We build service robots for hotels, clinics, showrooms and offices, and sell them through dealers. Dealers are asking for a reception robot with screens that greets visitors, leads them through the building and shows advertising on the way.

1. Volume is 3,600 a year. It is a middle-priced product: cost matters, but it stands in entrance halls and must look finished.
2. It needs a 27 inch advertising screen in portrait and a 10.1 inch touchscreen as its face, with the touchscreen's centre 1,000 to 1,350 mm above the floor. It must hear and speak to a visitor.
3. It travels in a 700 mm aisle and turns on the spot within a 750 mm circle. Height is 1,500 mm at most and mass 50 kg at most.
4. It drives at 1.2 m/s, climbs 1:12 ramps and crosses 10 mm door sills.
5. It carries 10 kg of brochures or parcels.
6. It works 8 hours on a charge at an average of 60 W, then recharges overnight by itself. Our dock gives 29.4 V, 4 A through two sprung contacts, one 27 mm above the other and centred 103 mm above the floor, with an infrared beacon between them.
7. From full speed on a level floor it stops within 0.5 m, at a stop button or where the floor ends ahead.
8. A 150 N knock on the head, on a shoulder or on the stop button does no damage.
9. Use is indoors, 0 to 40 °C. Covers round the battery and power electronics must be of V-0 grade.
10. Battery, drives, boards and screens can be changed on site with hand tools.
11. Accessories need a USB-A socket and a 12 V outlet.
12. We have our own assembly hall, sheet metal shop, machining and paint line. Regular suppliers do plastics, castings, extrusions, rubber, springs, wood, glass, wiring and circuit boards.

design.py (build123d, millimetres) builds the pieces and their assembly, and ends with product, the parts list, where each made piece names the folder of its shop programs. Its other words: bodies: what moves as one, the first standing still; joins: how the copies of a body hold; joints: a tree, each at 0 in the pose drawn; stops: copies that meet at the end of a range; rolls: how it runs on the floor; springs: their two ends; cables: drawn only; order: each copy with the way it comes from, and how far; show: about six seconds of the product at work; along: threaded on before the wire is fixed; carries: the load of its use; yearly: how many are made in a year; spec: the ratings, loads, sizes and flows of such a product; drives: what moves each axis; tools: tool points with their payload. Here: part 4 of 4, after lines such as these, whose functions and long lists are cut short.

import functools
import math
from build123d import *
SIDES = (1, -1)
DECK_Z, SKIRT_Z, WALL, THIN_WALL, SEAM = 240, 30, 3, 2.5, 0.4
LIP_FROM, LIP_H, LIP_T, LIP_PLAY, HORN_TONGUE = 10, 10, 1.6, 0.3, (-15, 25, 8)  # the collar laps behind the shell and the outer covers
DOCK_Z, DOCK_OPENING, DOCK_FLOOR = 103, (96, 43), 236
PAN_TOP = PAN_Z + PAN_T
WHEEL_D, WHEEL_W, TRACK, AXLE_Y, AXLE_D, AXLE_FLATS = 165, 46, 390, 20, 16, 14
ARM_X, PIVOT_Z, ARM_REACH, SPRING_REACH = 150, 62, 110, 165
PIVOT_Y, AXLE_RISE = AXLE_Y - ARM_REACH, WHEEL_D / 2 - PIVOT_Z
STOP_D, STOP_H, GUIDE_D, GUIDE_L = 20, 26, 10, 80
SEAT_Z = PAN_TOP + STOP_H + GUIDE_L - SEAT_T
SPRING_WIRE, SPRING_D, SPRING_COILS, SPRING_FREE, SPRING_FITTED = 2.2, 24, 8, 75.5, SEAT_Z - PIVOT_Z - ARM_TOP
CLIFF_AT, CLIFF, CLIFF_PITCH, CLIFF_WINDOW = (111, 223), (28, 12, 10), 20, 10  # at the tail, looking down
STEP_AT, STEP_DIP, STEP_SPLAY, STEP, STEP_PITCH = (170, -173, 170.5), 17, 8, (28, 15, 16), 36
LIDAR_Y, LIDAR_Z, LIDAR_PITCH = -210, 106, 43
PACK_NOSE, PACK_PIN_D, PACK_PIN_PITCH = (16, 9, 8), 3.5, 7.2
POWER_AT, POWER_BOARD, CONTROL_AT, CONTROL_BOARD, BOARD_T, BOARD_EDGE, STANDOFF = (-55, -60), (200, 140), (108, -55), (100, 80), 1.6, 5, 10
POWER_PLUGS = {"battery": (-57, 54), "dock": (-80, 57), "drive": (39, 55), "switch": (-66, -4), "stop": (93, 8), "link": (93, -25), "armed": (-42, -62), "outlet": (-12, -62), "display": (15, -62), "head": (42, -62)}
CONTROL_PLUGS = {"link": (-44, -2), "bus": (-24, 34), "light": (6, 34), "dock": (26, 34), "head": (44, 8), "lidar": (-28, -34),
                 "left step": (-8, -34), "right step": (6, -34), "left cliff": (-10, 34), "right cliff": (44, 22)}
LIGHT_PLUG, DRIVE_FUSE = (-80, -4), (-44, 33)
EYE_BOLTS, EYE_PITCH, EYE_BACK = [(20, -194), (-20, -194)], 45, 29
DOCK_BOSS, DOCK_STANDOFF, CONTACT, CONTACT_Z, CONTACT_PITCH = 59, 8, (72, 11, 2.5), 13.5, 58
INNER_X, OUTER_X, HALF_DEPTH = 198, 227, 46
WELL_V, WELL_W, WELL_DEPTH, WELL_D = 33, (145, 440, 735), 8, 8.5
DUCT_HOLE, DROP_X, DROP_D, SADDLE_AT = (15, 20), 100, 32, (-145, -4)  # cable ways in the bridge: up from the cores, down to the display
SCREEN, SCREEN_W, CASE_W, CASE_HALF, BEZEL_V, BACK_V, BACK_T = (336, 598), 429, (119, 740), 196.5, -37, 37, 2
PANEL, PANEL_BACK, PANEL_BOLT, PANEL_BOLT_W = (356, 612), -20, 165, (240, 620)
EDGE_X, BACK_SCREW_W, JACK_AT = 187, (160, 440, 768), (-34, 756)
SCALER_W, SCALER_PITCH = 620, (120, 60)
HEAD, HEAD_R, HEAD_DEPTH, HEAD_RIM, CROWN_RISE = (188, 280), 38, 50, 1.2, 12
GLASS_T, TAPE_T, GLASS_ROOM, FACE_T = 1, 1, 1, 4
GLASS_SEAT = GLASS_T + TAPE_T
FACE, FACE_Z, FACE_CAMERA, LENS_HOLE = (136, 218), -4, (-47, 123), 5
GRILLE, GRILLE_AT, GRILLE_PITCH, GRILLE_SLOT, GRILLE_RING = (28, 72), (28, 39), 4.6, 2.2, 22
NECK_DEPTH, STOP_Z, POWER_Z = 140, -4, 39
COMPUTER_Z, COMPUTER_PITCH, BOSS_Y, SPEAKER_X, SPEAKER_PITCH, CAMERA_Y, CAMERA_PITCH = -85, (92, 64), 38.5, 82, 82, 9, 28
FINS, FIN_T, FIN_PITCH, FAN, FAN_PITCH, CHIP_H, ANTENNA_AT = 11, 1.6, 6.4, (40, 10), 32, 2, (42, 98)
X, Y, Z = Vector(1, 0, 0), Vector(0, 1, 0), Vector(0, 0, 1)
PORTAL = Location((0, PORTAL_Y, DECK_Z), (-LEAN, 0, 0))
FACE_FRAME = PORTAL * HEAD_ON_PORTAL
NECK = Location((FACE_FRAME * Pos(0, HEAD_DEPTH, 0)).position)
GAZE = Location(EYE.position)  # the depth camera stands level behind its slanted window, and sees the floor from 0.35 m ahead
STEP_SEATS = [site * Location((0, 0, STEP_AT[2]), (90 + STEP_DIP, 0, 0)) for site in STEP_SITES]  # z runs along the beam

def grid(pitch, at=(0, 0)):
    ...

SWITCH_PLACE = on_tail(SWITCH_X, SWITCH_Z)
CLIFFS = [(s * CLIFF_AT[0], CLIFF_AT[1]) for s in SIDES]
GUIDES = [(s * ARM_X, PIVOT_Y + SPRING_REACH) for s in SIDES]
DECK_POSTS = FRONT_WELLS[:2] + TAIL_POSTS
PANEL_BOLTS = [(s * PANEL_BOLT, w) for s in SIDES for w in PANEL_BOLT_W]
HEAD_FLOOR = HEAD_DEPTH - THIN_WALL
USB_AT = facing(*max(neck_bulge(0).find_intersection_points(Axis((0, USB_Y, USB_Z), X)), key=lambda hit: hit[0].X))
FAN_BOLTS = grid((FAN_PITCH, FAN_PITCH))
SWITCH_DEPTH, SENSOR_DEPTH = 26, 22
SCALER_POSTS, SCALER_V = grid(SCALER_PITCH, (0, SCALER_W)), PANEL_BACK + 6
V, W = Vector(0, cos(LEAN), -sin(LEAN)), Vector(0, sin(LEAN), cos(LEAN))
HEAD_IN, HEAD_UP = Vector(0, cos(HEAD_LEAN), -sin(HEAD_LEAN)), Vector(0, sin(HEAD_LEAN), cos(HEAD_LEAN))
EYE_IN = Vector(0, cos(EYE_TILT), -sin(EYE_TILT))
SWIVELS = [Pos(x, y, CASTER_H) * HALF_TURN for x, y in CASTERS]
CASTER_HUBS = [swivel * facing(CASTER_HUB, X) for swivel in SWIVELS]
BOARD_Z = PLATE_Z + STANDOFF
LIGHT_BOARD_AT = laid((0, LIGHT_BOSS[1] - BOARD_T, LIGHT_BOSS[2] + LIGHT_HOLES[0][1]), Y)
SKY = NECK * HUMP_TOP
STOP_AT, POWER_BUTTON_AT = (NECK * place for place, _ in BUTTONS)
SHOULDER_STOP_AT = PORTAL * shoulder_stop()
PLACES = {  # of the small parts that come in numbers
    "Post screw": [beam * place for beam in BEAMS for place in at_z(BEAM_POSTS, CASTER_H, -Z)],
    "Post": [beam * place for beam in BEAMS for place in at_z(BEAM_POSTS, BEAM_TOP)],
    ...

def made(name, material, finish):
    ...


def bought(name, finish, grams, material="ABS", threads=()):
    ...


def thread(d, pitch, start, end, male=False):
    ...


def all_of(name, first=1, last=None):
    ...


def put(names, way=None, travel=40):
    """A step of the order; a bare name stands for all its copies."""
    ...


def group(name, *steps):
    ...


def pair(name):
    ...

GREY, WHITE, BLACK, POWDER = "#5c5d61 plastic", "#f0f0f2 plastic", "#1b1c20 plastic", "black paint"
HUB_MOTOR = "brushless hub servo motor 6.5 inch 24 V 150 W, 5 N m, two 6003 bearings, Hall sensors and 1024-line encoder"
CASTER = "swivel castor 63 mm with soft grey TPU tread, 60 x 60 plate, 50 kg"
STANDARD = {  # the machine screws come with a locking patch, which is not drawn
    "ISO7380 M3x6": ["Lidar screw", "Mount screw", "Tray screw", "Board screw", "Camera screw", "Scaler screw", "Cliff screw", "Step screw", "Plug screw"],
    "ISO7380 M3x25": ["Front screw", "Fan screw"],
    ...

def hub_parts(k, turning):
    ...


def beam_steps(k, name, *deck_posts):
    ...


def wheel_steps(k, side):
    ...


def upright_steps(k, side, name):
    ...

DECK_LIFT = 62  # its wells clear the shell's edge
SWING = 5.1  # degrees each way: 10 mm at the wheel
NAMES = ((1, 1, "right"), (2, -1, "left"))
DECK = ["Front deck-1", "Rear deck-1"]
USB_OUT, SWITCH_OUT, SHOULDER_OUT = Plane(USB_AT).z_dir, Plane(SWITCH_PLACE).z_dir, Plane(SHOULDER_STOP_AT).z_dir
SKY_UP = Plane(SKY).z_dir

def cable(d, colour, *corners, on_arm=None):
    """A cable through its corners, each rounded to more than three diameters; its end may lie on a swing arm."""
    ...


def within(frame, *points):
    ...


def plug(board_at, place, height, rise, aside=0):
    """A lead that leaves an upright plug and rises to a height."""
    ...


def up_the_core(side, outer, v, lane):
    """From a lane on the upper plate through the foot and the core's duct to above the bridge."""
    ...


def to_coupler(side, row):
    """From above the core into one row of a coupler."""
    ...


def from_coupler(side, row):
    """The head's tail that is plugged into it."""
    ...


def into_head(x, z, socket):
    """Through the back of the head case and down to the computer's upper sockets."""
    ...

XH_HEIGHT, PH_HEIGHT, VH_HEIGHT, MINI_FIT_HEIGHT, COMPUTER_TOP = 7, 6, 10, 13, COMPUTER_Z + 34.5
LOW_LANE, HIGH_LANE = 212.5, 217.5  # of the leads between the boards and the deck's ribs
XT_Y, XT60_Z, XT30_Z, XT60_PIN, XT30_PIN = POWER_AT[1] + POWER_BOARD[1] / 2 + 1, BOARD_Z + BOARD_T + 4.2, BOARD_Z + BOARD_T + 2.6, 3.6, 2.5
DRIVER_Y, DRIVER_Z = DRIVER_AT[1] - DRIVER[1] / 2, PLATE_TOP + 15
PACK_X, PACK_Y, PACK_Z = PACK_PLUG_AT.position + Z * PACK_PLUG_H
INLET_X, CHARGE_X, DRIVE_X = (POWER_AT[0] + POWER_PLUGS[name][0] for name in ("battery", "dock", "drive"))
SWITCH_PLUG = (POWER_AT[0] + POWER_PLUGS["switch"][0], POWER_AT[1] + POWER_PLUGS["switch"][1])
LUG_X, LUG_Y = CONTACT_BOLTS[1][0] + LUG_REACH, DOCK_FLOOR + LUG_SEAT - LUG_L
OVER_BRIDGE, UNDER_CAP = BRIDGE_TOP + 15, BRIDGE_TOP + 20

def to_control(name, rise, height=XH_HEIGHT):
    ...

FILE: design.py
# Rails, all on the power board:
#   25.9 V, the pack's 40 A fuse, XT60: battery. The dock charges it at 29.4 V, 4 A through a 7 A fuse and two diodes, with the main switch on or off; the control board senses it and bars driving.
#   25.9 V, 30 A fuse, XT60: motor driver, 2 x 15 A, through two 30 A relays in series. Each coil is fed through its own contact in each of the two stop buttons, in series, and returns through
#     a transistor that a monostable of the control board holds on only while the microcontroller pulses it every 0.1 s.
#     Stop buttons, watchdog and main switch drop the driver's quick-stop input at once, and it brakes at 2 m/s2: 0.6 s and 0.36 m from full speed.
#     A capacitor across each coil holds the relays in for about 1 s; then either one cuts the drives, and the driver shorts the phases on its logic supply.
#     Shorted, the robot creeps at 0.1 m/s or less on a 1:12 ramp. As on its kind there is no parking brake: with the main switch off it is wheeled freely.
#     The 12 ohm precharge round the first relay is switched with that relay and has a 0.3 A PTC fuse; each relay is closed alone at each start, and the driver's voltage shows up a welded contact.
#     The control board parks the robot at 21 V. If the pack still cuts out, a transistor lays 1 ohm across the driver for 10 s on stored charge, and then lets go.
#     A clamp at 33 V turns the braking energy into heat when the pack cannot take it.
#   25.9 V, 7.5 A fuse, main switch: the relays' coils (2 A fuse), the motor driver's logic (1 A fuse) and the four converters.
#   12 V, 3 A each, switched by the control board at the power button: computer (with touchscreen, cameras, microphones, speakers, fan and USB socket); scaler with panel; outlet jack.
#   5 V, 3 A: control board and light board; lidar, step, cliff and dock sensors behind a switch that opens with the 12 V rails.
# Each hub motor's lead carries its three phases, Hall sensors and encoder to the motor driver, which the control board commands over CAN; the driver's ramp is set to 0.5 m/s2 up, 1.5 down.
# The lidar, the step, cliff and dock sensors, the power button and the stop loop's state are inputs of the control board; the depth camera is an input of the computer.
# A step or cliff sensor that loses the floor calls a quick stop: 0.42 m from full speed with 50 ms of delay, and 13 mm in reverse, where the control board allows 0.15 m/s.
# A tilt sensor on the control board holds the robot to 0.8 m/s downhill.
# Power and the stop loop climb the left upright, data the right; the head's own tails meet them in two couplers on the bridge.
# Each lead ends in a keyed plug, and only plugs of one voltage and pin-out are alike; the plugs' housings and the cable ties are not drawn
CABLES = [
    # battery: short leads from its fixed plug, with no slack
    *[cable(4, colour, (PACK_X + s * PACK_PIN_PITCH / 2, PACK_Y, PACK_Z), (PACK_X + s * PACK_PIN_PITCH / 2, PACK_Y, 154 + 3.5 * s), (INLET_X + s * XT60_PIN, 46, 154 + 3.5 * s),
            (INLET_X + s * XT60_PIN, 46, XT60_Z), (INLET_X + s * XT60_PIN, XT_Y, XT60_Z)) for s, colour in ((1, "red"), (-1, "black"))],
    # main switch, there and back
    *[cable(2.4, "red", *[point + X * 3 * s for point in within(SWITCH_PLACE, (0, 0, -SWITCH_DEPTH), (0, 0, -70))], (3 * s - 140, 168, 150), (3 * s - 140, 168, HIGH_LANE), (SWITCH_PLUG[0] + 10 * s, -45, HIGH_LANE),
            (SWITCH_PLUG[0], SWITCH_PLUG[1] + 2.75 * s, HIGH_LANE), (SWITCH_PLUG[0], SWITCH_PLUG[1] + 2.75 * s, BOARD_Z + BOARD_T + MINI_FIT_HEIGHT)) for s in SIDES],
    # charging contacts
    *[cable(2.4, colour, (LUG_X, LUG_Y, DOCK_Z + s * CONTACT_Z), (LUG_X, 210, DOCK_Z + s * CONTACT_Z), (-48, 202, DOCK_Z + 8 + s * CONTACT_Z), (-140 - 2.5 * s, 155 + 2 * s, 140 + 10 * s), (-140 - 2.5 * s, 155 + 2 * s, 200),
            (CHARGE_X - s * XT30_PIN, 80, XT30_Z), (CHARGE_X - s * XT30_PIN, XT_Y, XT30_Z)) for s, colour in ((1, "red"), (-1, "black"))],
    # motor driver: supply, CAN, logic supply with quick stop, and the two motors, each with a loop for the suspension
    *[cable(4, colour, (DRIVE_X - s * XT60_PIN, XT_Y, XT60_Z), (DRIVE_X - s * XT60_PIN, DRIVER_Y, XT60_Z)) for s, colour in ((1, "red"), (-1, "black"))],
    cable(3, "grey", *plug(CONTROL_AT, CONTROL_PLUGS["bus"], XH_HEIGHT, 210), (24, 35, 210), (24, 70, DRIVER_Z), (24, DRIVER_Y, DRIVER_Z)),
    cable(3, "yellow", *plug(POWER_AT, POWER_PLUGS["armed"], VH_HEIGHT, LOW_LANE), (-60, -70, LOW_LANE), (14, 20, LOW_LANE), (14, 70, DRIVER_Z), (14, DRIVER_Y, DRIVER_Z)),
    *[cable(6, "black", (s * 48, DRIVER_Y, DRIVER_Z), (s * 48, 62, DRIVER_Z), (s * 112, 55.5, 204), (s * 112, 55.5, 130), (s * 112, -40, 136), (s * 111, AXLE_Y, WHEEL_D / 2), (s * (TRACK / 2 - 8), AXLE_Y, WHEEL_D / 2), on_arm=f"{name} arm") for _, s, name in NAMES],
    # control board: power board, lidar, step sensors, cliff sensors, dock sensor, light board
    cable(4, "grey", *plug(POWER_AT, POWER_PLUGS["link"], XH_HEIGHT, LOW_LANE), *to_control("link", LOW_LANE)),
    cable(4, "black", (0, LIDAR_Y + 28, LIDAR_Z + 9), (0, -140, LIDAR_Z + 9), (78, -122, 140), (78, -122, LOW_LANE), *to_control("lidar", LOW_LANE)),
    *[cable(2.5, "black", *within(STEP_SEATS[k - 1], (0, STEP[1] / 2, 10), (0, 40, 10)), (s * 120, -176, LOW_LANE), (s * 114, -138, LOW_LANE), *[(100, -138, LOW_LANE)][:k - 1], *to_control(f"{name} step", LOW_LANE, PH_HEIGHT)) for k, s, name in NAMES],
    cable(2.5, "black", (*CLIFFS[0], PAN_TOP + CLIFF[2]), (*CLIFFS[0], 100), (90, 206, 120), (90, 120, 150), (122, 54, 166), (122, 54, LOW_LANE), *to_control("right cliff", LOW_LANE, PH_HEIGHT)),
    cable(2.5, "black", (*CLIFFS[1], PAN_TOP + CLIFF[2]), (*CLIFFS[1], 80), (-150, 204, 120), (-151, 166, 150), (-151, 166, 209), (-132, 84, 209), (40, 80, LOW_LANE), *to_control("left cliff", LOW_LANE, PH_HEIGHT)),
    cable(3, "black", (0, DOCK_FLOOR - SENSOR_DEPTH, DOCK_Z), (0, 180, DOCK_Z), (90, 100, 140), (98, 50, 160), (120, 43, 168), (120, 43, 210), *to_control("dock", 210, PH_HEIGHT)),
    cable(4, "grey", *within(LIGHT_BOARD_AT, (*LIGHT_PLUG, -XH_HEIGHT), (*LIGHT_PLUG, -24)), (-140, 175, 156), (-140, 175, 208), (-84, 160, HIGH_LANE), (20, 85, HIGH_LANE), *to_control("light", HIGH_LANE)),
    # left upright: 12 V for the outlet, with a loop that reaches out of the display back, for the display and for the head; stop loop and power button
    cable(4, "red", *plug(POWER_AT, POWER_PLUGS["outlet"], VH_HEIGHT, HIGH_LANE), (-182, -112, 208), (-182, -50, 186), *up_the_core(-1, True, -3, -182),
          *within(PORTAL, (4 - DROP_X, -3, UNDER_CAP), (4 - DROP_X, -3, 760), (4 - DROP_X, 16, 670), (-64, 16, 670), (-64, 5, JACK_AT[1]), (JACK_AT[0], 5, JACK_AT[1]), (JACK_AT[0], BACK_V + 2 * BACK_T - 13, JACK_AT[1]))),
    cable(4, "red", *plug(POWER_AT, POWER_PLUGS["display"], VH_HEIGHT, HIGH_LANE), (-176, -78, 214), *up_the_core(-1, False, -3, -176),
          *within(PORTAL, (-DROP_X - 2, -3, OVER_BRIDGE), (-DROP_X - 2, -3, 720), (-30, -8, 690), (-30, -8, SCALER_W + 35))),
    cable(4, "red", *plug(POWER_AT, POWER_PLUGS["head"], VH_HEIGHT, HIGH_LANE), (-170, -66, HIGH_LANE), *up_the_core(-1, False, 3, -170), *to_coupler(-1, -1)),
    cable(4, "yellow", *plug(POWER_AT, POWER_PLUGS["stop"], XH_HEIGHT, HIGH_LANE), (0, 28, HIGH_LANE), (-100, 28, LOW_LANE), (-176, 32, LOW_LANE), (-176, 32, 186), *up_the_core(-1, True, 3, -176), *within(PORTAL, (-173, 2.5, 824.5), (-151.6, 2.5, 837.6))),
    cable(4, "yellow", *within(PORTAL, (-151.6, 7.5, 837.6), (-186, 7.5, 828), (-186, 19.5, 804.5)), *to_coupler(-1, 1)[1:]),  # from the shoulder's stop button on to the neck's
    cable(4, "red", *from_coupler(-1, -1), *within(PORTAL, (-43, -3, UNDER_CAP)), *into_head(-46, -6, -34)),
    cable(4, "yellow", *from_coupler(-1, 1), *within(PORTAL, (-36, 5, UNDER_CAP)), *within(FACE_FRAME, (-30, 113, STOP_Z), (-7, 113, STOP_Z))),
    cable(2, "yellow", *within(FACE_FRAME, (0, 112, STOP_Z + 7), (0, 112, STOP_Z + 20), (0, 120, POWER_Z - 18), (0, 120, POWER_Z - 8))),
    # right upright: control board and depth camera to the computer
    cable(4, "blue", *plug(CONTROL_AT, CONTROL_PLUGS["head"], PH_HEIGHT, 214), (165, 25, 214), (172, 25, 186), *up_the_core(1, True, 3, 172), *to_coupler(1, 1)),
    cable(4, "black", *within(GAZE, (36, EYE_BACK, 0), (36, 42, 0)), (70, -180, 200), (120, -160, 195), (176, -95, 186), *up_the_core(1, True, -3, 176), *to_coupler(1, -1)),
    cable(4, "blue", *from_coupler(1, 1), *within(PORTAL, (37, 5, UNDER_CAP)), *into_head(43, 12, 27)),
    cable(4, "black", *from_coupler(1, -1), *within(PORTAL, (41, -3, UNDER_CAP)), *into_head(46, 1, 34)),
    # video: computer to scaler, scaler to panel with its backlight
    cable(4, "black", *within(PORTAL, (30, -9, SCALER_W + 35), (30, -9, 690), (DROP_X - 3, -4, 730), (DROP_X - 3, -4, OVER_BRIDGE), (62, -15, 822), (41, -14, 850)), *within(FACE_FRAME, (47, 80, -10), (49, 22, -10), (63, 22, -42), (65, 33, -72), (48.5, 33, -72))),
    cable(4, "grey", *within(PORTAL, (0, -9, SCALER_W - 34), (0, -9, 550), (0, -16, 525), (0, -16, SCALER_W - 120))),
    # head: the touchscreen's lead lets the face stand 150 off while it is plugged in; fan, face camera, ceiling camera, microphones, USB socket, speakers, antennas
    cable(2, "orange", *within(FACE_FRAME, (40, GLASS_SEAT + FACE_T, 80), (40, 13, 80), (40, 13, -129), (0, 35.4, -129), (0, 35.4, COMPUTER_Z - 35))),
    cable(1.5, "red", *within(FACE_FRAME, (-FAN[0] / 2, 18, COMPUTER_Z), (-43, 18, COMPUTER_Z), (-43, BOSS_Y - BOARD_T - 8, COMPUTER_Z))),
    cable(2.5, "black", *within(FACE_FRAME, (FACE_CAMERA[0], CAMERA_Y, FACE_CAMERA[1]), (FACE_CAMERA[0], 22, FACE_CAMERA[1]), (-22, 22, 80), (-22, 33, 0), (-22, 33, COMPUTER_TOP))),
    cable(3, "black", *within(SKY, (0, 0, -24), (0, 0, -42)), *within(FACE_FRAME, (0, 70, 68), (0, 33, 68), (0, 33, COMPUTER_TOP))),
    cable(3, "black", *within(SKY, (-4, -24, -10.5), (-4, -24, -36)), *within(FACE_FRAME, (-11, 33, 72), (-11, 33, COMPUTER_TOP))),
    cable(3, "grey", *within(NECK * USB_AT, (0, 0, -20), (0, 0, -34)), *within(FACE_FRAME, (13, 97, 66), (12, 33, 66), (12, 33, COMPUTER_TOP))),
    *[cable(2, "black", *within(FACE_FRAME, (s * SPEAKER_X, 23, GRILLE_AT[1] - 33), (s * SPEAKER_X, 23, -40), (s * 76, 33, -98), (s * 48.5, 33, -98))) for s in SIDES],
    *[cable(1.2, "grey", *within(FACE_FRAME, (s * 58, HEAD_FLOOR - 0.5, ANTENNA_AT[1]), (s * 58, 24, ANTENNA_AT[1]), (s * 70, 24, 70), (s * 71, 24, -60), (s * 71, 33, -86), (s * 48.5, 33, -86))) for s in SIDES],
]

product = {
    "name": "Reception robot with two screens",
    "yearly": 3600,
    "pieces": {
        # the base's covers are the fire enclosure of the battery and the power board
        **made("Base shell", "ABS V0", GREY), **made("Rear collar", "PC-ABS V0", WHITE), **made("Front deck", "ABS V0", GREY), **made("Rear deck", "ABS V0", GREY), **made("Deck mat", "rubber EPDM V0", "#3d404c rubber"),
        **made("Bottom rim", "ABS V0", BLACK), **made("Lidar tray", "ABS V0", BLACK), **made("Lidar roof", "ABS V0", BLACK), **made("Eye window", "PC V0", "clear"),
        **made("Light diffuser", "PC V0", "#9fdcff plastic"), **made("Dock inset", "PC V0", BLACK), **made("Charging contact", "brass C260", "nickel"),
        **made("Chassis pan", "mild steel S235", POWDER), **made("Upper plate", "mild steel S235", "zinc steel"), **made("Post", "free-cutting steel 11SMnPb30", "zinc steel"),
        **made("Caster beam", "mild steel S235", POWDER), **made("Pivot bracket", "steel DC01", "zinc steel"), **made("Swing arm", "aluminium A380", "aluminium"),
        **made("Axle clamp", "aluminium 6061-T6", "aluminium"), **made("Pivot pin", "stainless steel 303", "stainless steel"), **made("Droop stop", "free-cutting steel 11SMnPb30", "zinc steel"),
        **made("Spring seat", "aluminium 6061-T6", "aluminium"), **made("Wheel spring", "spring steel", "zinc steel"),
        **made("Battery cradle", "galvanised steel DX51D", "zinc steel"), **made("Battery strap", "galvanised steel DX51D", "zinc steel"), **made("Battery pad", "foam", "black foam"),
        **made("Lidar bracket", "aluminium 5052-H32", "aluminium"), **made("Dock bracket", "galvanised steel DX51D", "zinc steel"), **made("Camera bracket", "aluminium 5052-H32", "aluminium"),
        **made("Power board", "FR4", "green"), **made("Control board", "FR4", "green"), **made("Light board", "FR4", "white"),
        **made("Portal foot", "aluminium A380", "aluminium"), **made("Upright core", "aluminium 6063-T6", "aluminium"), **made("Top bridge", "steel DC01", "zinc steel"),
        **made("Right foot cover", "ABS V0", GREY), **made("Left foot cover", "ABS V0", GREY), **made("Inner cover", "ABS", GREY), **made("Outer cover", "PC-ABS", WHITE),
        **made("Shoulder cap", "PC-ABS", WHITE), **made("Front shoulder", "ABS", GREY), **made("Rear shoulder", "ABS", GREY),
        **made("Right rail", "galvanised steel DX51D", "zinc steel"), **made("Left rail", "galvanised steel DX51D", "zinc steel"),
        **made("Display bezel", "ABS", "#24262d plastic"), **made("Top filler", "ABS", "#24262d plastic"), **made("Display back", "aluminium 5052-H32", "#38393c paint"),
        **made("Neck bracket", "structural steel S355", "zinc steel"), **made("Head case", "PC-ABS", GREY), **made("Neck housing", "PC-ABS", WHITE),
        **made("Heat sink", "aluminium 6063-T6", "aluminium"), **made("Microphone gasket", "foam", "black foam"), **made("Face tape", "foam", "#08080c foam"),
        **made("Face frame", "galvanised steel DX51D", "zinc steel"), **made("Foot bush", "TPE", "black rubber"), **made("Duct bush", "TPE", "black rubber"),
        **made("Deck post", "free-cutting steel 11SMnPb30", "zinc steel"), **made("Port cover", "aluminium 5052-H32", "#38393c paint"),
        **{name: {"bought": size} for size, names in STANDARD.items() for name in names},
        "Hub axle": bought(HUB_MOTOR, "steel", 110, "steel C45"),
        "Hub stator": bought(HUB_MOTOR, "copper", 1150, "electrical steel M400-50A"),
        "Hub encoder": bought(HUB_MOTOR, "green plastic", 20),
        "Hub inner ring": bought(HUB_MOTOR, "steel", 14, "bearing steel 100Cr6"),
        "Hub outer ring": bought(HUB_MOTOR, "steel", 26, "bearing steel 100Cr6"),
        "Hub rotor": bought(HUB_MOTOR, "black paint", 650, "aluminium A380"),
        "Hub magnets": bought(HUB_MOTOR, "nickel", 230, "steel C45"),
        "Hub cover": bought(HUB_MOTOR, "black paint", 110, "aluminium A380"),
        "Tyre": bought(HUB_MOTOR, "#77787a rubber", 450, "rubber NR"),
        "Caster plate": bought(CASTER, "zinc steel", 130, "steel DC01"),
        "Caster fork": bought(CASTER, "blackened steel", 90, "steel DC01"),
        "Caster wheel": bought(CASTER, "#6d6e70 plastic", 60, "TPU"),
        "Pivot bush": bought("flanged plain bush 10 x 12 x 7, bore E10 once pressed into H7", "#c9c39a plastic", 1, "acetal (POM)"),
        "Spring guide": bought("shoulder screw ISO 7379 10 x 80, M8", "blackened steel", 62, "alloy steel 42CrMo4", [thread(8, 1.25, (0, 0, -GUIDE_L), (0, 0, -GUIDE_L - 13), True)]),
        "Rise buffer": bought("rubber tube 3/8 x 11/16 inch, cut 12 long", "black rubber", 2, "rubber NR"),
        "Grommet": bought("rubber grommet 38 x 32 for 2 mm sheet", "black rubber", 4, "rubber EPDM"),
        "Bridge grommet": bought("rubber grommet 32 x 26 for 3 mm sheet", "black rubber", 3, "rubber EPDM"),
        "Wire saddle": bought("self-adhesive wire saddle 12 x 22", "#e8e6dc plastic", 1, "PA6"),
        "Ring terminal": bought("crimp ring terminal M3, 1.5 mm2, bent 90 degrees", "tin", 1, "copper"),
        # the charging current runs from strip to lug through these two, and the screw's preload through metal alone
        "Contact sleeve": bought("round brass spacer 6 x 3.2 x 3, nickel plated", "nickel", 0.5, "brass C360"),
        "Contact washer": bought("large brass washer ISO 7093 M3, nickel plated", "nickel", 0.4, "brass C260"),
        "Spring washer": bought("conical spring washer DIN 6796 M3, as pressed flat", "zinc steel", 0.2, "spring steel"),
        "Front spacer": bought("round spacer 6 x 3.2 x 18", "aluminium", 1, "aluminium 6061-T6"),
        "Battery": bought("lithium-ion battery pack 25.9 V 30 Ah with protection board, 40 A fuse, thermistor and blind-mate socket", "#2f6fd0 plastic", 4000),
        "Battery plug": bought("blind-mate battery connector, panel mount, two poles 60 A", BLACK, 14, "PA6-GF30 V0"),
        "Main switch": bought("latching push button switch 16 mm, 36 V DC 10 A", GREY, 14, "PA6", [thread(16, 1, (0, 0, 0), (0, 0, -12), True)]),
        "Main switch nut": bought("panel nut M16 x 1", "nickel", 3, "brass C360", [thread(16, 1, (0, 0, 0), (0, 0, 3))]),
        "Dock sensor": bought("infrared dock beacon and range sensor with M12 barrel, 5 V 0.2 W", BLACK, 6, "PC", [thread(12, 1, (0, 0, 0), (0, 0, -12), True)]),
        "Dock sensor nut": bought("panel nut M12 x 1", BLACK, 1, "PA6", [thread(12, 1, (0, 0, 0), (0, 0, 3))]),
        "Cliff sensor": bought("time-of-flight cliff sensor 10 to 300 mm, 5 V 0.1 W", BLACK, 4, "PC"),
        "Step sensor": bought("time-of-flight range sensor 0.1 to 12 m, 2 degree beam, 100 Hz, switching output, 5 V 0.7 W", BLACK, 6, "PC"),
        "Data coupler": bought("latching in-line connector 10-way, 3 mm pitch, 5 A, in a self-adhesive holder", BLACK, 6, "PA6"),
        "Power coupler": bought("latching in-line connector 8-way, 3 mm pitch, 5 A, in a self-adhesive holder", BLACK, 5, "PA6"),
        "Fan": bought("fan 40 x 40 x 10, 5 V 0.4 W", BLACK, 14, "PBT-GF30"),
        "Motor driver": bought("dual hub servo motor driver 24 V 2 x 15 A, CAN, with auxiliary logic supply, quick-stop input and short-circuit brake", "blackened steel", 430, "aluminium 6063-T6"),
        "Lidar": bought("time-of-flight lidar sensor 25 m, 5 V 2 W", BLACK, 170, "PC", [thread(3, 0.5, (x, y, 0), (x, y, 6)) for x, y in grid((LIDAR_PITCH, LIDAR_PITCH))]),
        "Depth camera": bought("depth camera module, field 90 x 62 degrees, USB 5 V 2 W", "#8f99a6 plastic", 45, "aluminium A380", [thread(3, 0.5, (s * EYE_PITCH / 2, EYE_BACK, 0), (s * EYE_PITCH / 2, EYE_BACK - 6, 0)) for s in SIDES]),
        "Display panel": bought("27 inch LCD display module 1080 x 1920, 12 V 22 W", "#10142a plastic", 3600, "glass", [thread(4, 0.7, (x, PANEL_BACK, w), (x, PANEL_BACK - 7, w)) for x, w in PANEL_BOLTS] + [thread(3, 0.5, (x, SCALER_V, w), (x, PANEL_BACK, w)) for x, w in SCALER_POSTS]),
        "Scaler": bought("HDMI to LVDS scaler board with backlight driver, 12 V 3 W", "green plastic", 60, "FR4"),
        "Computer": bought("eight-core Android computer board with Wi-Fi, 4G and audio amplifier, 12 V 6 W", "green plastic", 90, "FR4", [thread(3, 0.5, (x, y, BOARD_T + CHIP_H), (x, y, 0)) for x, y in FAN_BOLTS]),
        "Cover glass": bought("toughened cover glass 1 mm, cut to size", "#08080c glass", 125, "glass"),
        "Face panel": bought("10.1 inch LCD module with in-cell touchscreen, 1200 x 1920, 5 V 3 W", "#22234f plastic", 200, "glass"),
        "Face camera": bought("face camera module, USB 5 V 0.5 W", BLACK, 4),
        "Ceiling camera": bought("infrared camera module with M18 barrel, USB 5 V 1 W", BLACK, 15, "PC", [thread(18, 1, (0, 0, 0), (0, 0, -14), True)]),
        "Ceiling camera nut": bought("panel nut M18 x 1", "nickel", 3, "brass C360", [thread(18, 1, (0, 0, 0), (0, 0, 3))]),
        "Microphone array": bought("six-microphone array board, USB 5 V 0.5 W", "green plastic", 18, "FR4"),
        "Speaker": bought("boxed speaker 4 ohm 3 W", BLACK, 40),
        "Antenna": bought("self-adhesive film antenna, Wi-Fi and 4G", BLACK, 1, "PET"),
        "Stop button": bought("emergency stop button 16 mm, twist release, 2 NC, 24 V 3 A", "#d01c30 plastic", 20, "PA6", [thread(16, 1, (0, 0, 0), (0, 0, -12), True)]),
        "Stop button nut": bought("panel nut M16 x 1", "nickel", 3, "brass C360", [thread(16, 1, (0, 0, 0), (0, 0, 3))]),
        "Power button": bought("push button switch 19 mm, 24 V 1 A", "stainless steel", 18, "stainless steel 304", [thread(19, 1, (0, 0, 0), (0, 0, -12), True)]),
        "Power button nut": bought("panel nut M19 x 1", "nickel", 3, "brass C360", [thread(19, 1, (0, 0, 0), (0, 0, 3))]),
        "USB socket": bought("panel USB-A socket 5 V 2 A, M18", "#d6d7da plastic", 8, "PA6", [thread(18, 1, (0, 0, 0), (0, 0, -12), True)]),
        "USB nut": bought("knurled ring nut M18 x 1", BLACK, 1, "PA6", [thread(18, 1, (0, 0, 0), (0, 0, 3))]),
    },
    "bodies": {
        "frame": ["Chassis pan-1"],
        **{f"{name} arm": [f"Swing arm-{k}", f"Axle clamp-{k}", *all_of("Pivot bush", 2 * k - 1, 2 * k), *all_of("Clamp screw", 2 * k - 1, 2 * k), *hub_parts(k, False)] for k, _, name in NAMES},
        **{f"{name} wheel": hub_parts(k, True) for k, _, name in NAMES},
        **{f"fork {k}": [f"Caster fork-{k}"] for k in range(1, 5)},
        **{f"caster {k}": [f"Caster wheel-{k}"] for k in range(1, 5)},
    },
    "joins": [
        *[[bush, f"Swing arm-{1 + k // 2}", "press"] for k, bush in enumerate(all_of("Pivot bush"))],
        *[[f"Rise buffer-{k}", f"Spring guide-{k}", "press"] for k in (1, 2)],
        *[[standoff, "Upper plate-1", "press"] for standoff in all_of("Standoff")],
        *[[clinch, "Right rail-1" if k < 3 else "Left rail-1", "press"] for k, clinch in enumerate(all_of("Clinch nut"))],
        *[[f"Battery pad-{k}", f"Battery strap-{k}", "glue"] for k in (1, 2)],  # self-adhesive
        *[[antenna, "Head case-1", "glue"] for antenna in pair("Antenna")],  # self-adhesive
        *[[insert, "Shoulder cap-1", "press"] for insert in all_of("Cap insert")],  # knurled, and melted in hot
        *[[clinch, "Upper plate-1", "press"] for clinch in all_of("Plate nut")],
        *[[clinch, f"Caster beam-{1 + k // 12}", "press"] for k, clinch in enumerate(all_of("Beam nut"))],
        *[[saddle, "Upper plate-1" if k < 2 else "Top bridge-1", "glue"] for k, saddle in enumerate(all_of("Wire saddle"))],  # self-adhesive
        *[[bush, "Top bridge-1", "press"] for bush in all_of("Duct bush")], *[[f"Foot bush-{k}", f"Portal foot-{k}", "press"] for k in (1, 2)],
        *[[f"{kind} coupler-1", "Top bridge-1", "glue"] for kind in ("Data", "Power")],  # self-adhesive
        *[[pin, "Chassis pan-1", "press"] for pin in all_of("Pivot dowel")],
        *[[clinch, "Face frame-1", "press"] for clinch in all_of("Face nut")], *[[clinch, "Display back-1", "press"] for clinch in all_of("Port nut")],
        ["Eye window-1", "Base shell-1", "glue"],
        ["Light diffuser-1", "Rear collar-1", "glue"],
        *[["Deck mat-1", half, "rests"] for half in DECK],
        ["Microphone gasket-1", "Neck housing-1", "glue"], ["Microphone array-1", "Microphone gasket-1", "glue"],  # adhesive on both sides keeps the ports in line
        *[join for magnet in all_of("Magnet") for join in ([magnet, "Head case-1", "glue"], ["Face frame-1", magnet, "magnet"])],
        ["Face tape-1", "Face frame-1", "glue"], ["Cover glass-1", "Face tape-1", "glue"],  # adhesive on both sides
        ["Face panel-1", "Cover glass-1", "glue"],  # optically clear adhesive
    ],
    "joints": [
        *[{"name": f"{name} suspension", "type": "hinge", "on": "frame", "moves": f"{name} arm", "at": [side * ARM_X, PIVOT_Y, PIVOT_Z], "axis": [1, 0, 0], "range": [-SWING, SWING]} for _, side, name in NAMES],
        *[{"name": f"{name} drive", "type": "hinge", "on": f"{name} arm", "moves": f"{name} wheel", "at": [side * TRACK / 2, AXLE_Y, WHEEL_D / 2], "axis": [1, 0, 0]} for _, side, name in NAMES],
        *[{"name": f"swivel {k}", "type": "hinge", "on": "frame", "moves": f"fork {k}", "at": list(place.position), "axis": [0, 0, 1]} for k, place in enumerate(SWIVELS, 1)],
        *[{"name": f"caster roll {k}", "type": "hinge", "on": f"fork {k}", "moves": f"caster {k}", "at": list(place.position), "axis": [1, 0, 0]} for k, place in enumerate(CASTER_HUBS, 1)],
    ],
    "stops": [{"joint": f"{name} suspension", "at": way * SWING, "between": [f"Swing arm-{k}", f"{stop}-{k}"]} for k, _, name in NAMES for way, stop in ((-1, "Droop stop"), (1, "Rise buffer"))],
    "springs": [{"copy": f"Wheel spring-{k}", "from": ["frame", [*GUIDES[k - 1], SEAT_Z]], "to": [f"{name} arm", [*GUIDES[k - 1], SEAT_Z - SPRING_FITTED]]} for k, _, name in NAMES],
    "drives": [{"joint": f"{name} drive", "by": [f"Hub stator-{k}", f"Hub magnets-{k}"], "rated": 5, "peak": 12, "speed": 835, "brake": False} for k, _, name in NAMES],
    "rolls": {"along": [0, -1, 0], "wheels": [[f"{name} drive", f"Tyre-{k}"] for k, _, name in NAMES] + [[f"caster roll {k}", f"Caster wheel-{k}"] for k in range(1, 5)]},
    "tools": [{"on": "Front deck-1", "at": [0, 0, DECK_Z], "payload_kg": 10}],
    "carries": [{"on": DECK, "newtons": 100}],
    "cables": CABLES,
    "order": [
        put("Chassis pan-1"), put("Pivot dowel", Z), put(pair("Droop stop"), Z), put("Stop screw", -Z), put(pair("Pivot bracket"), Z, 60), put("Pivot screw", Z, 60),
        put("Cliff sensor", Z), put("Cliff screw", Z),
        *beam_steps(1, "front beam", 1, 2), *beam_steps(2, "rear beam", 3, len(DECK_POSTS)), put("Beam screw", -Z),
        *wheel_steps(1, 1), *wheel_steps(2, -1),
        *[step for k in (1, 2) for step in (group(f"strap {k}", put(f"Battery strap-{k}"), put(f"Battery pad-{k}", -Z, 100)), put(f"@strap {k}", Z, 150))], put("Strap screw", Z, 150),
        put("Battery plug-1", Z), put("Plug screw", Z),
        group("lidar", put("Lidar bracket-1"), put("Lidar-1", Z), put("Lidar screw", -Z)), put("@lidar", Z, 100),
        group("dock", put("Dock inset-1"), put(pair("Charging contact"), Y), put("Contact screw", Y), put("Terminal screw", Y), put("Contact sleeve", -Y), put("Contact washer", -Y),
              put("Ring terminal", -Y), put("Spring washer", -Y), put("Contact nut", -Y), put("Terminal nut", -Y), put("Dock sensor-1", Y), put("Dock sensor nut-1", -Y),
              put("Dock bracket-1", -Y), put("Inset screw", -Y)),
        put("@dock", Z, 100), put("Mount screw", Z, 90),
        put("Lidar tray-1", Z, 100), put("Tray screw", Z, 90), put("Lidar roof-1", Z), put("Roof screw", Z),
        put("Bottom rim-1", -Z, 60), put("Rim screw", -Z),
        group("depth camera", put("Camera bracket-1"), put("Depth camera-1", -Y), put("Camera screw", Y)),
        group("upper plate", put("Upper plate-1"), put("Standoff", -Z), put("Plate nut", -Z), put("Grommet", Z), put(all_of("Wire saddle", 1, 2), Z),
              *[put(names, Plane(seat).z_dir) for k, seat in enumerate(STEP_SEATS, 1) for names in (f"Step sensor-{k}", all_of("Step screw", 2 * k - 1, 2 * k))],
              put(["Power board-1", "Control board-1", "Motor driver-1"], Z), put("Board screw", Z), put("Driver screw", Z),
              put("@depth camera", Z, 60), put("Camera bracket screw", Z, 60)),
        put("@upper plate", Z, 60),
        # each leg comes with its leads, threaded on the bench before their upper housings go on; they are plugged to the boards before the decks close the base
        *[step for k in (1, 2) for step in (group(f"leg {k}", put(f"Portal foot-{k}"), put(f"Foot bush-{k}", Z), put(f"Upright core-{k}", W), put(all_of("Core screw", 2 * k - 1, 2 * k), -W, 60)), put(f"@leg {k}", Z, 60))], put("Foot screw", Z, 60),
        group("shell", put("Base shell-1"), put("Eye window-1", EYE_IN, 60), put("Main switch-1", SWITCH_OUT), put("Main switch nut-1", -SWITCH_OUT)), put("@shell", Z, 1020), put("Shell screw", Z, 70),
        group("collar", put("Rear collar-1"), put("Light diffuser-1", -Y, 300), put("Light board-1", -Y, 300), put("Light screw", -Y)),
        {"put": ["@collar"], "path": [list(Z * (LIP_H + 2)), list(Y * 330)]}, put("Collar screw", -Y, 15),
        *upright_steps(1, 1, "Right"), *upright_steps(2, -1, "Left"),
        {"put": ["Rear deck-1"], "path": [list(W * DECK_LIFT), list(Y * 260)]}, {"put": ["Front deck-1"], "path": [list(Z * DECK_LIFT), list(Y * -330)]}, put("Deck screw", Z, 70),
        put("Deck mat-1", W, 820),
        group("bridge", put("Top bridge-1"), put("Duct bush", W), put("Bridge grommet", W), put(["Wire saddle-3", "Data coupler-1", "Power coupler-1"], W)), put("@bridge", W, 60), put("Bridge screw", W),
        # the leads of the cap's stop button are plugged on from behind, before the rear shoulder goes on
        group("cap", put("Shoulder cap-1"), put("Cap insert", -W), put("Stop button-2", SHOULDER_OUT, 50), put("Stop button nut-2", -SHOULDER_OUT)), put("@cap", W, 130), put("Cap screw", -W, 50),
        group("neck", put("Neck housing-1"), put("Stop button-1", HEAD_IN, 50), put("Stop button nut-1", -HEAD_IN), put("Power button-1", HEAD_IN), put("Power button nut-1", -HEAD_IN),
              put("USB socket-1", USB_OUT), put("USB nut-1", -USB_OUT, 20), put("Microphone gasket-1", -SKY_UP, 15), put("Microphone array-1", -SKY_UP, 15), put("Ceiling camera-1", SKY_UP), put("Ceiling camera nut-1", -SKY_UP, 25)),

        group("head", put("Head case-1"), put("@neck", Y, 80), put("Neck screw", -Y, 60), put("Neck bracket-1", -HEAD_UP, 190), put("Head screw", -HEAD_IN, 100), put(pair("Antenna"), -HEAD_IN, 60),
              put(["Computer-1", "Face camera-1", *pair("Speaker")], -HEAD_IN, 60), put("Module screw", -HEAD_IN, 60),
              put("Heat sink-1", -HEAD_IN, 60), put("Fan-1", -HEAD_IN), put("Fan screw", -HEAD_IN, 50), put("Magnet", -HEAD_IN)),
        put("@head", W, 120), put("Neck bolt", -W, 50),  # its tails are plugged into the two couplers from behind, before the rear shoulder goes on
        put("Rear shoulder-1", V), put(all_of("Shoulder screw", 5, 8), V), put("Front shoulder-1", -V, 100), put(all_of("Shoulder screw", 1, 4), -V),
        *[step for k, side, name in NAMES for step in (
            group(f"{name} rail", put(f"{name.title()} rail-1"), put(all_of("Clinch nut", 3 * k - 2, 3 * k), -V, 20)), {"put": [f"@{name} rail"], "path": [list(X * -side * 10 - W * 40), list(V * -100)]}, 
            put(all_of("Rail washer", 4 * k - 3, 4 * k), X * -side), put(all_of("Rail screw", 4 * k - 3, 4 * k), X * -side))],
        group("panel", put("Display panel-1"), put("Scaler-1", V), put("Scaler screw", V)), put("@panel", -V, 80), put("Panel screw", V, 80),
        put(["Display bezel-1", "Top filler-1"], -V), put("Bezel screw", V, 80),
        group("back", put("Display back-1"), put("Port nut", -V, 20)), put("@back", V, 80), put("Back screw", V),
        group("port", put("Port cover-1"), put("Outlet jack-1", V), put("Jack nut-1", -V)), put("@port", V), put("Port screw", V),
        group("face frame", put("Face frame-1"), *[put(all_of("Face nut", 2 * k - 1, 2 * k), X * -side, 15) for k, side, _ in NAMES]),
        group("face", put("Cover glass-1"), put("Face tape-1", HEAD_IN), put("@face frame", HEAD_IN), put("Face panel-1", HEAD_IN, 50)), put("@face", -HEAD_IN, 50),
        *[put(all_of("Face screw", 2 * k - 1, 2 * k), Plane(PLACES["Face screw"][2 * k - 1]).z_dir, 15) for k in (1, 2)],
        group("battery", put("Battery cradle-1"), put("Battery-1", Z)), put("@battery", -Z, 120), put("Cradle screw", -Z),
    ],
    "show": [
        {"light": True, "seconds": 0.4},
        {"move": {"roll": -150}, "seconds": 1},
        {"move": {f"swivel {k}": 180 for k in range(1, 5)}, "seconds": 0.7},
        {"move": {"roll": 400}, "seconds": 1.5},
        {"move": {"right suspension": 4, "left suspension": 4, "roll": 480}, "seconds": 0.4},
        {"move": {"right suspension": 0, "left suspension": 0, "roll": 560}, "seconds": 0.4},
        {"move": {"roll": 1200}, "seconds": 1.6},
    ],
    "spec": {
        "size": [500, 530, 1320], "grams": 43000, "volts": 25.9, "watts": 60, "run_hours": 8,
        "loads": [  # a knock on the head and on a shoulder, and a palm on each stop button
            {"on": "Head case-1", "newtons": 150, "way": [0, 1, 0], "at": list((FACE_FRAME * Pos(0, 0, HEAD[1] / 2 - 1)).position)},
            {"on": "Outer cover-1", "newtons": 150, "way": [-1, 0, 0], "at": list((PORTAL * Pos(OUTER_X, 0, WELL_W[-1])).position)},
            {"on": "Stop button-1", "newtons": 150, "way": list(-HEAD_IN), "at": list(STOP_AT.position)},
            {"on": "Stop button-2", "newtons": 150, "way": list(-SHOULDER_OUT), "at": list(SHOULDER_STOP_AT.position)},
        ],
    },
}
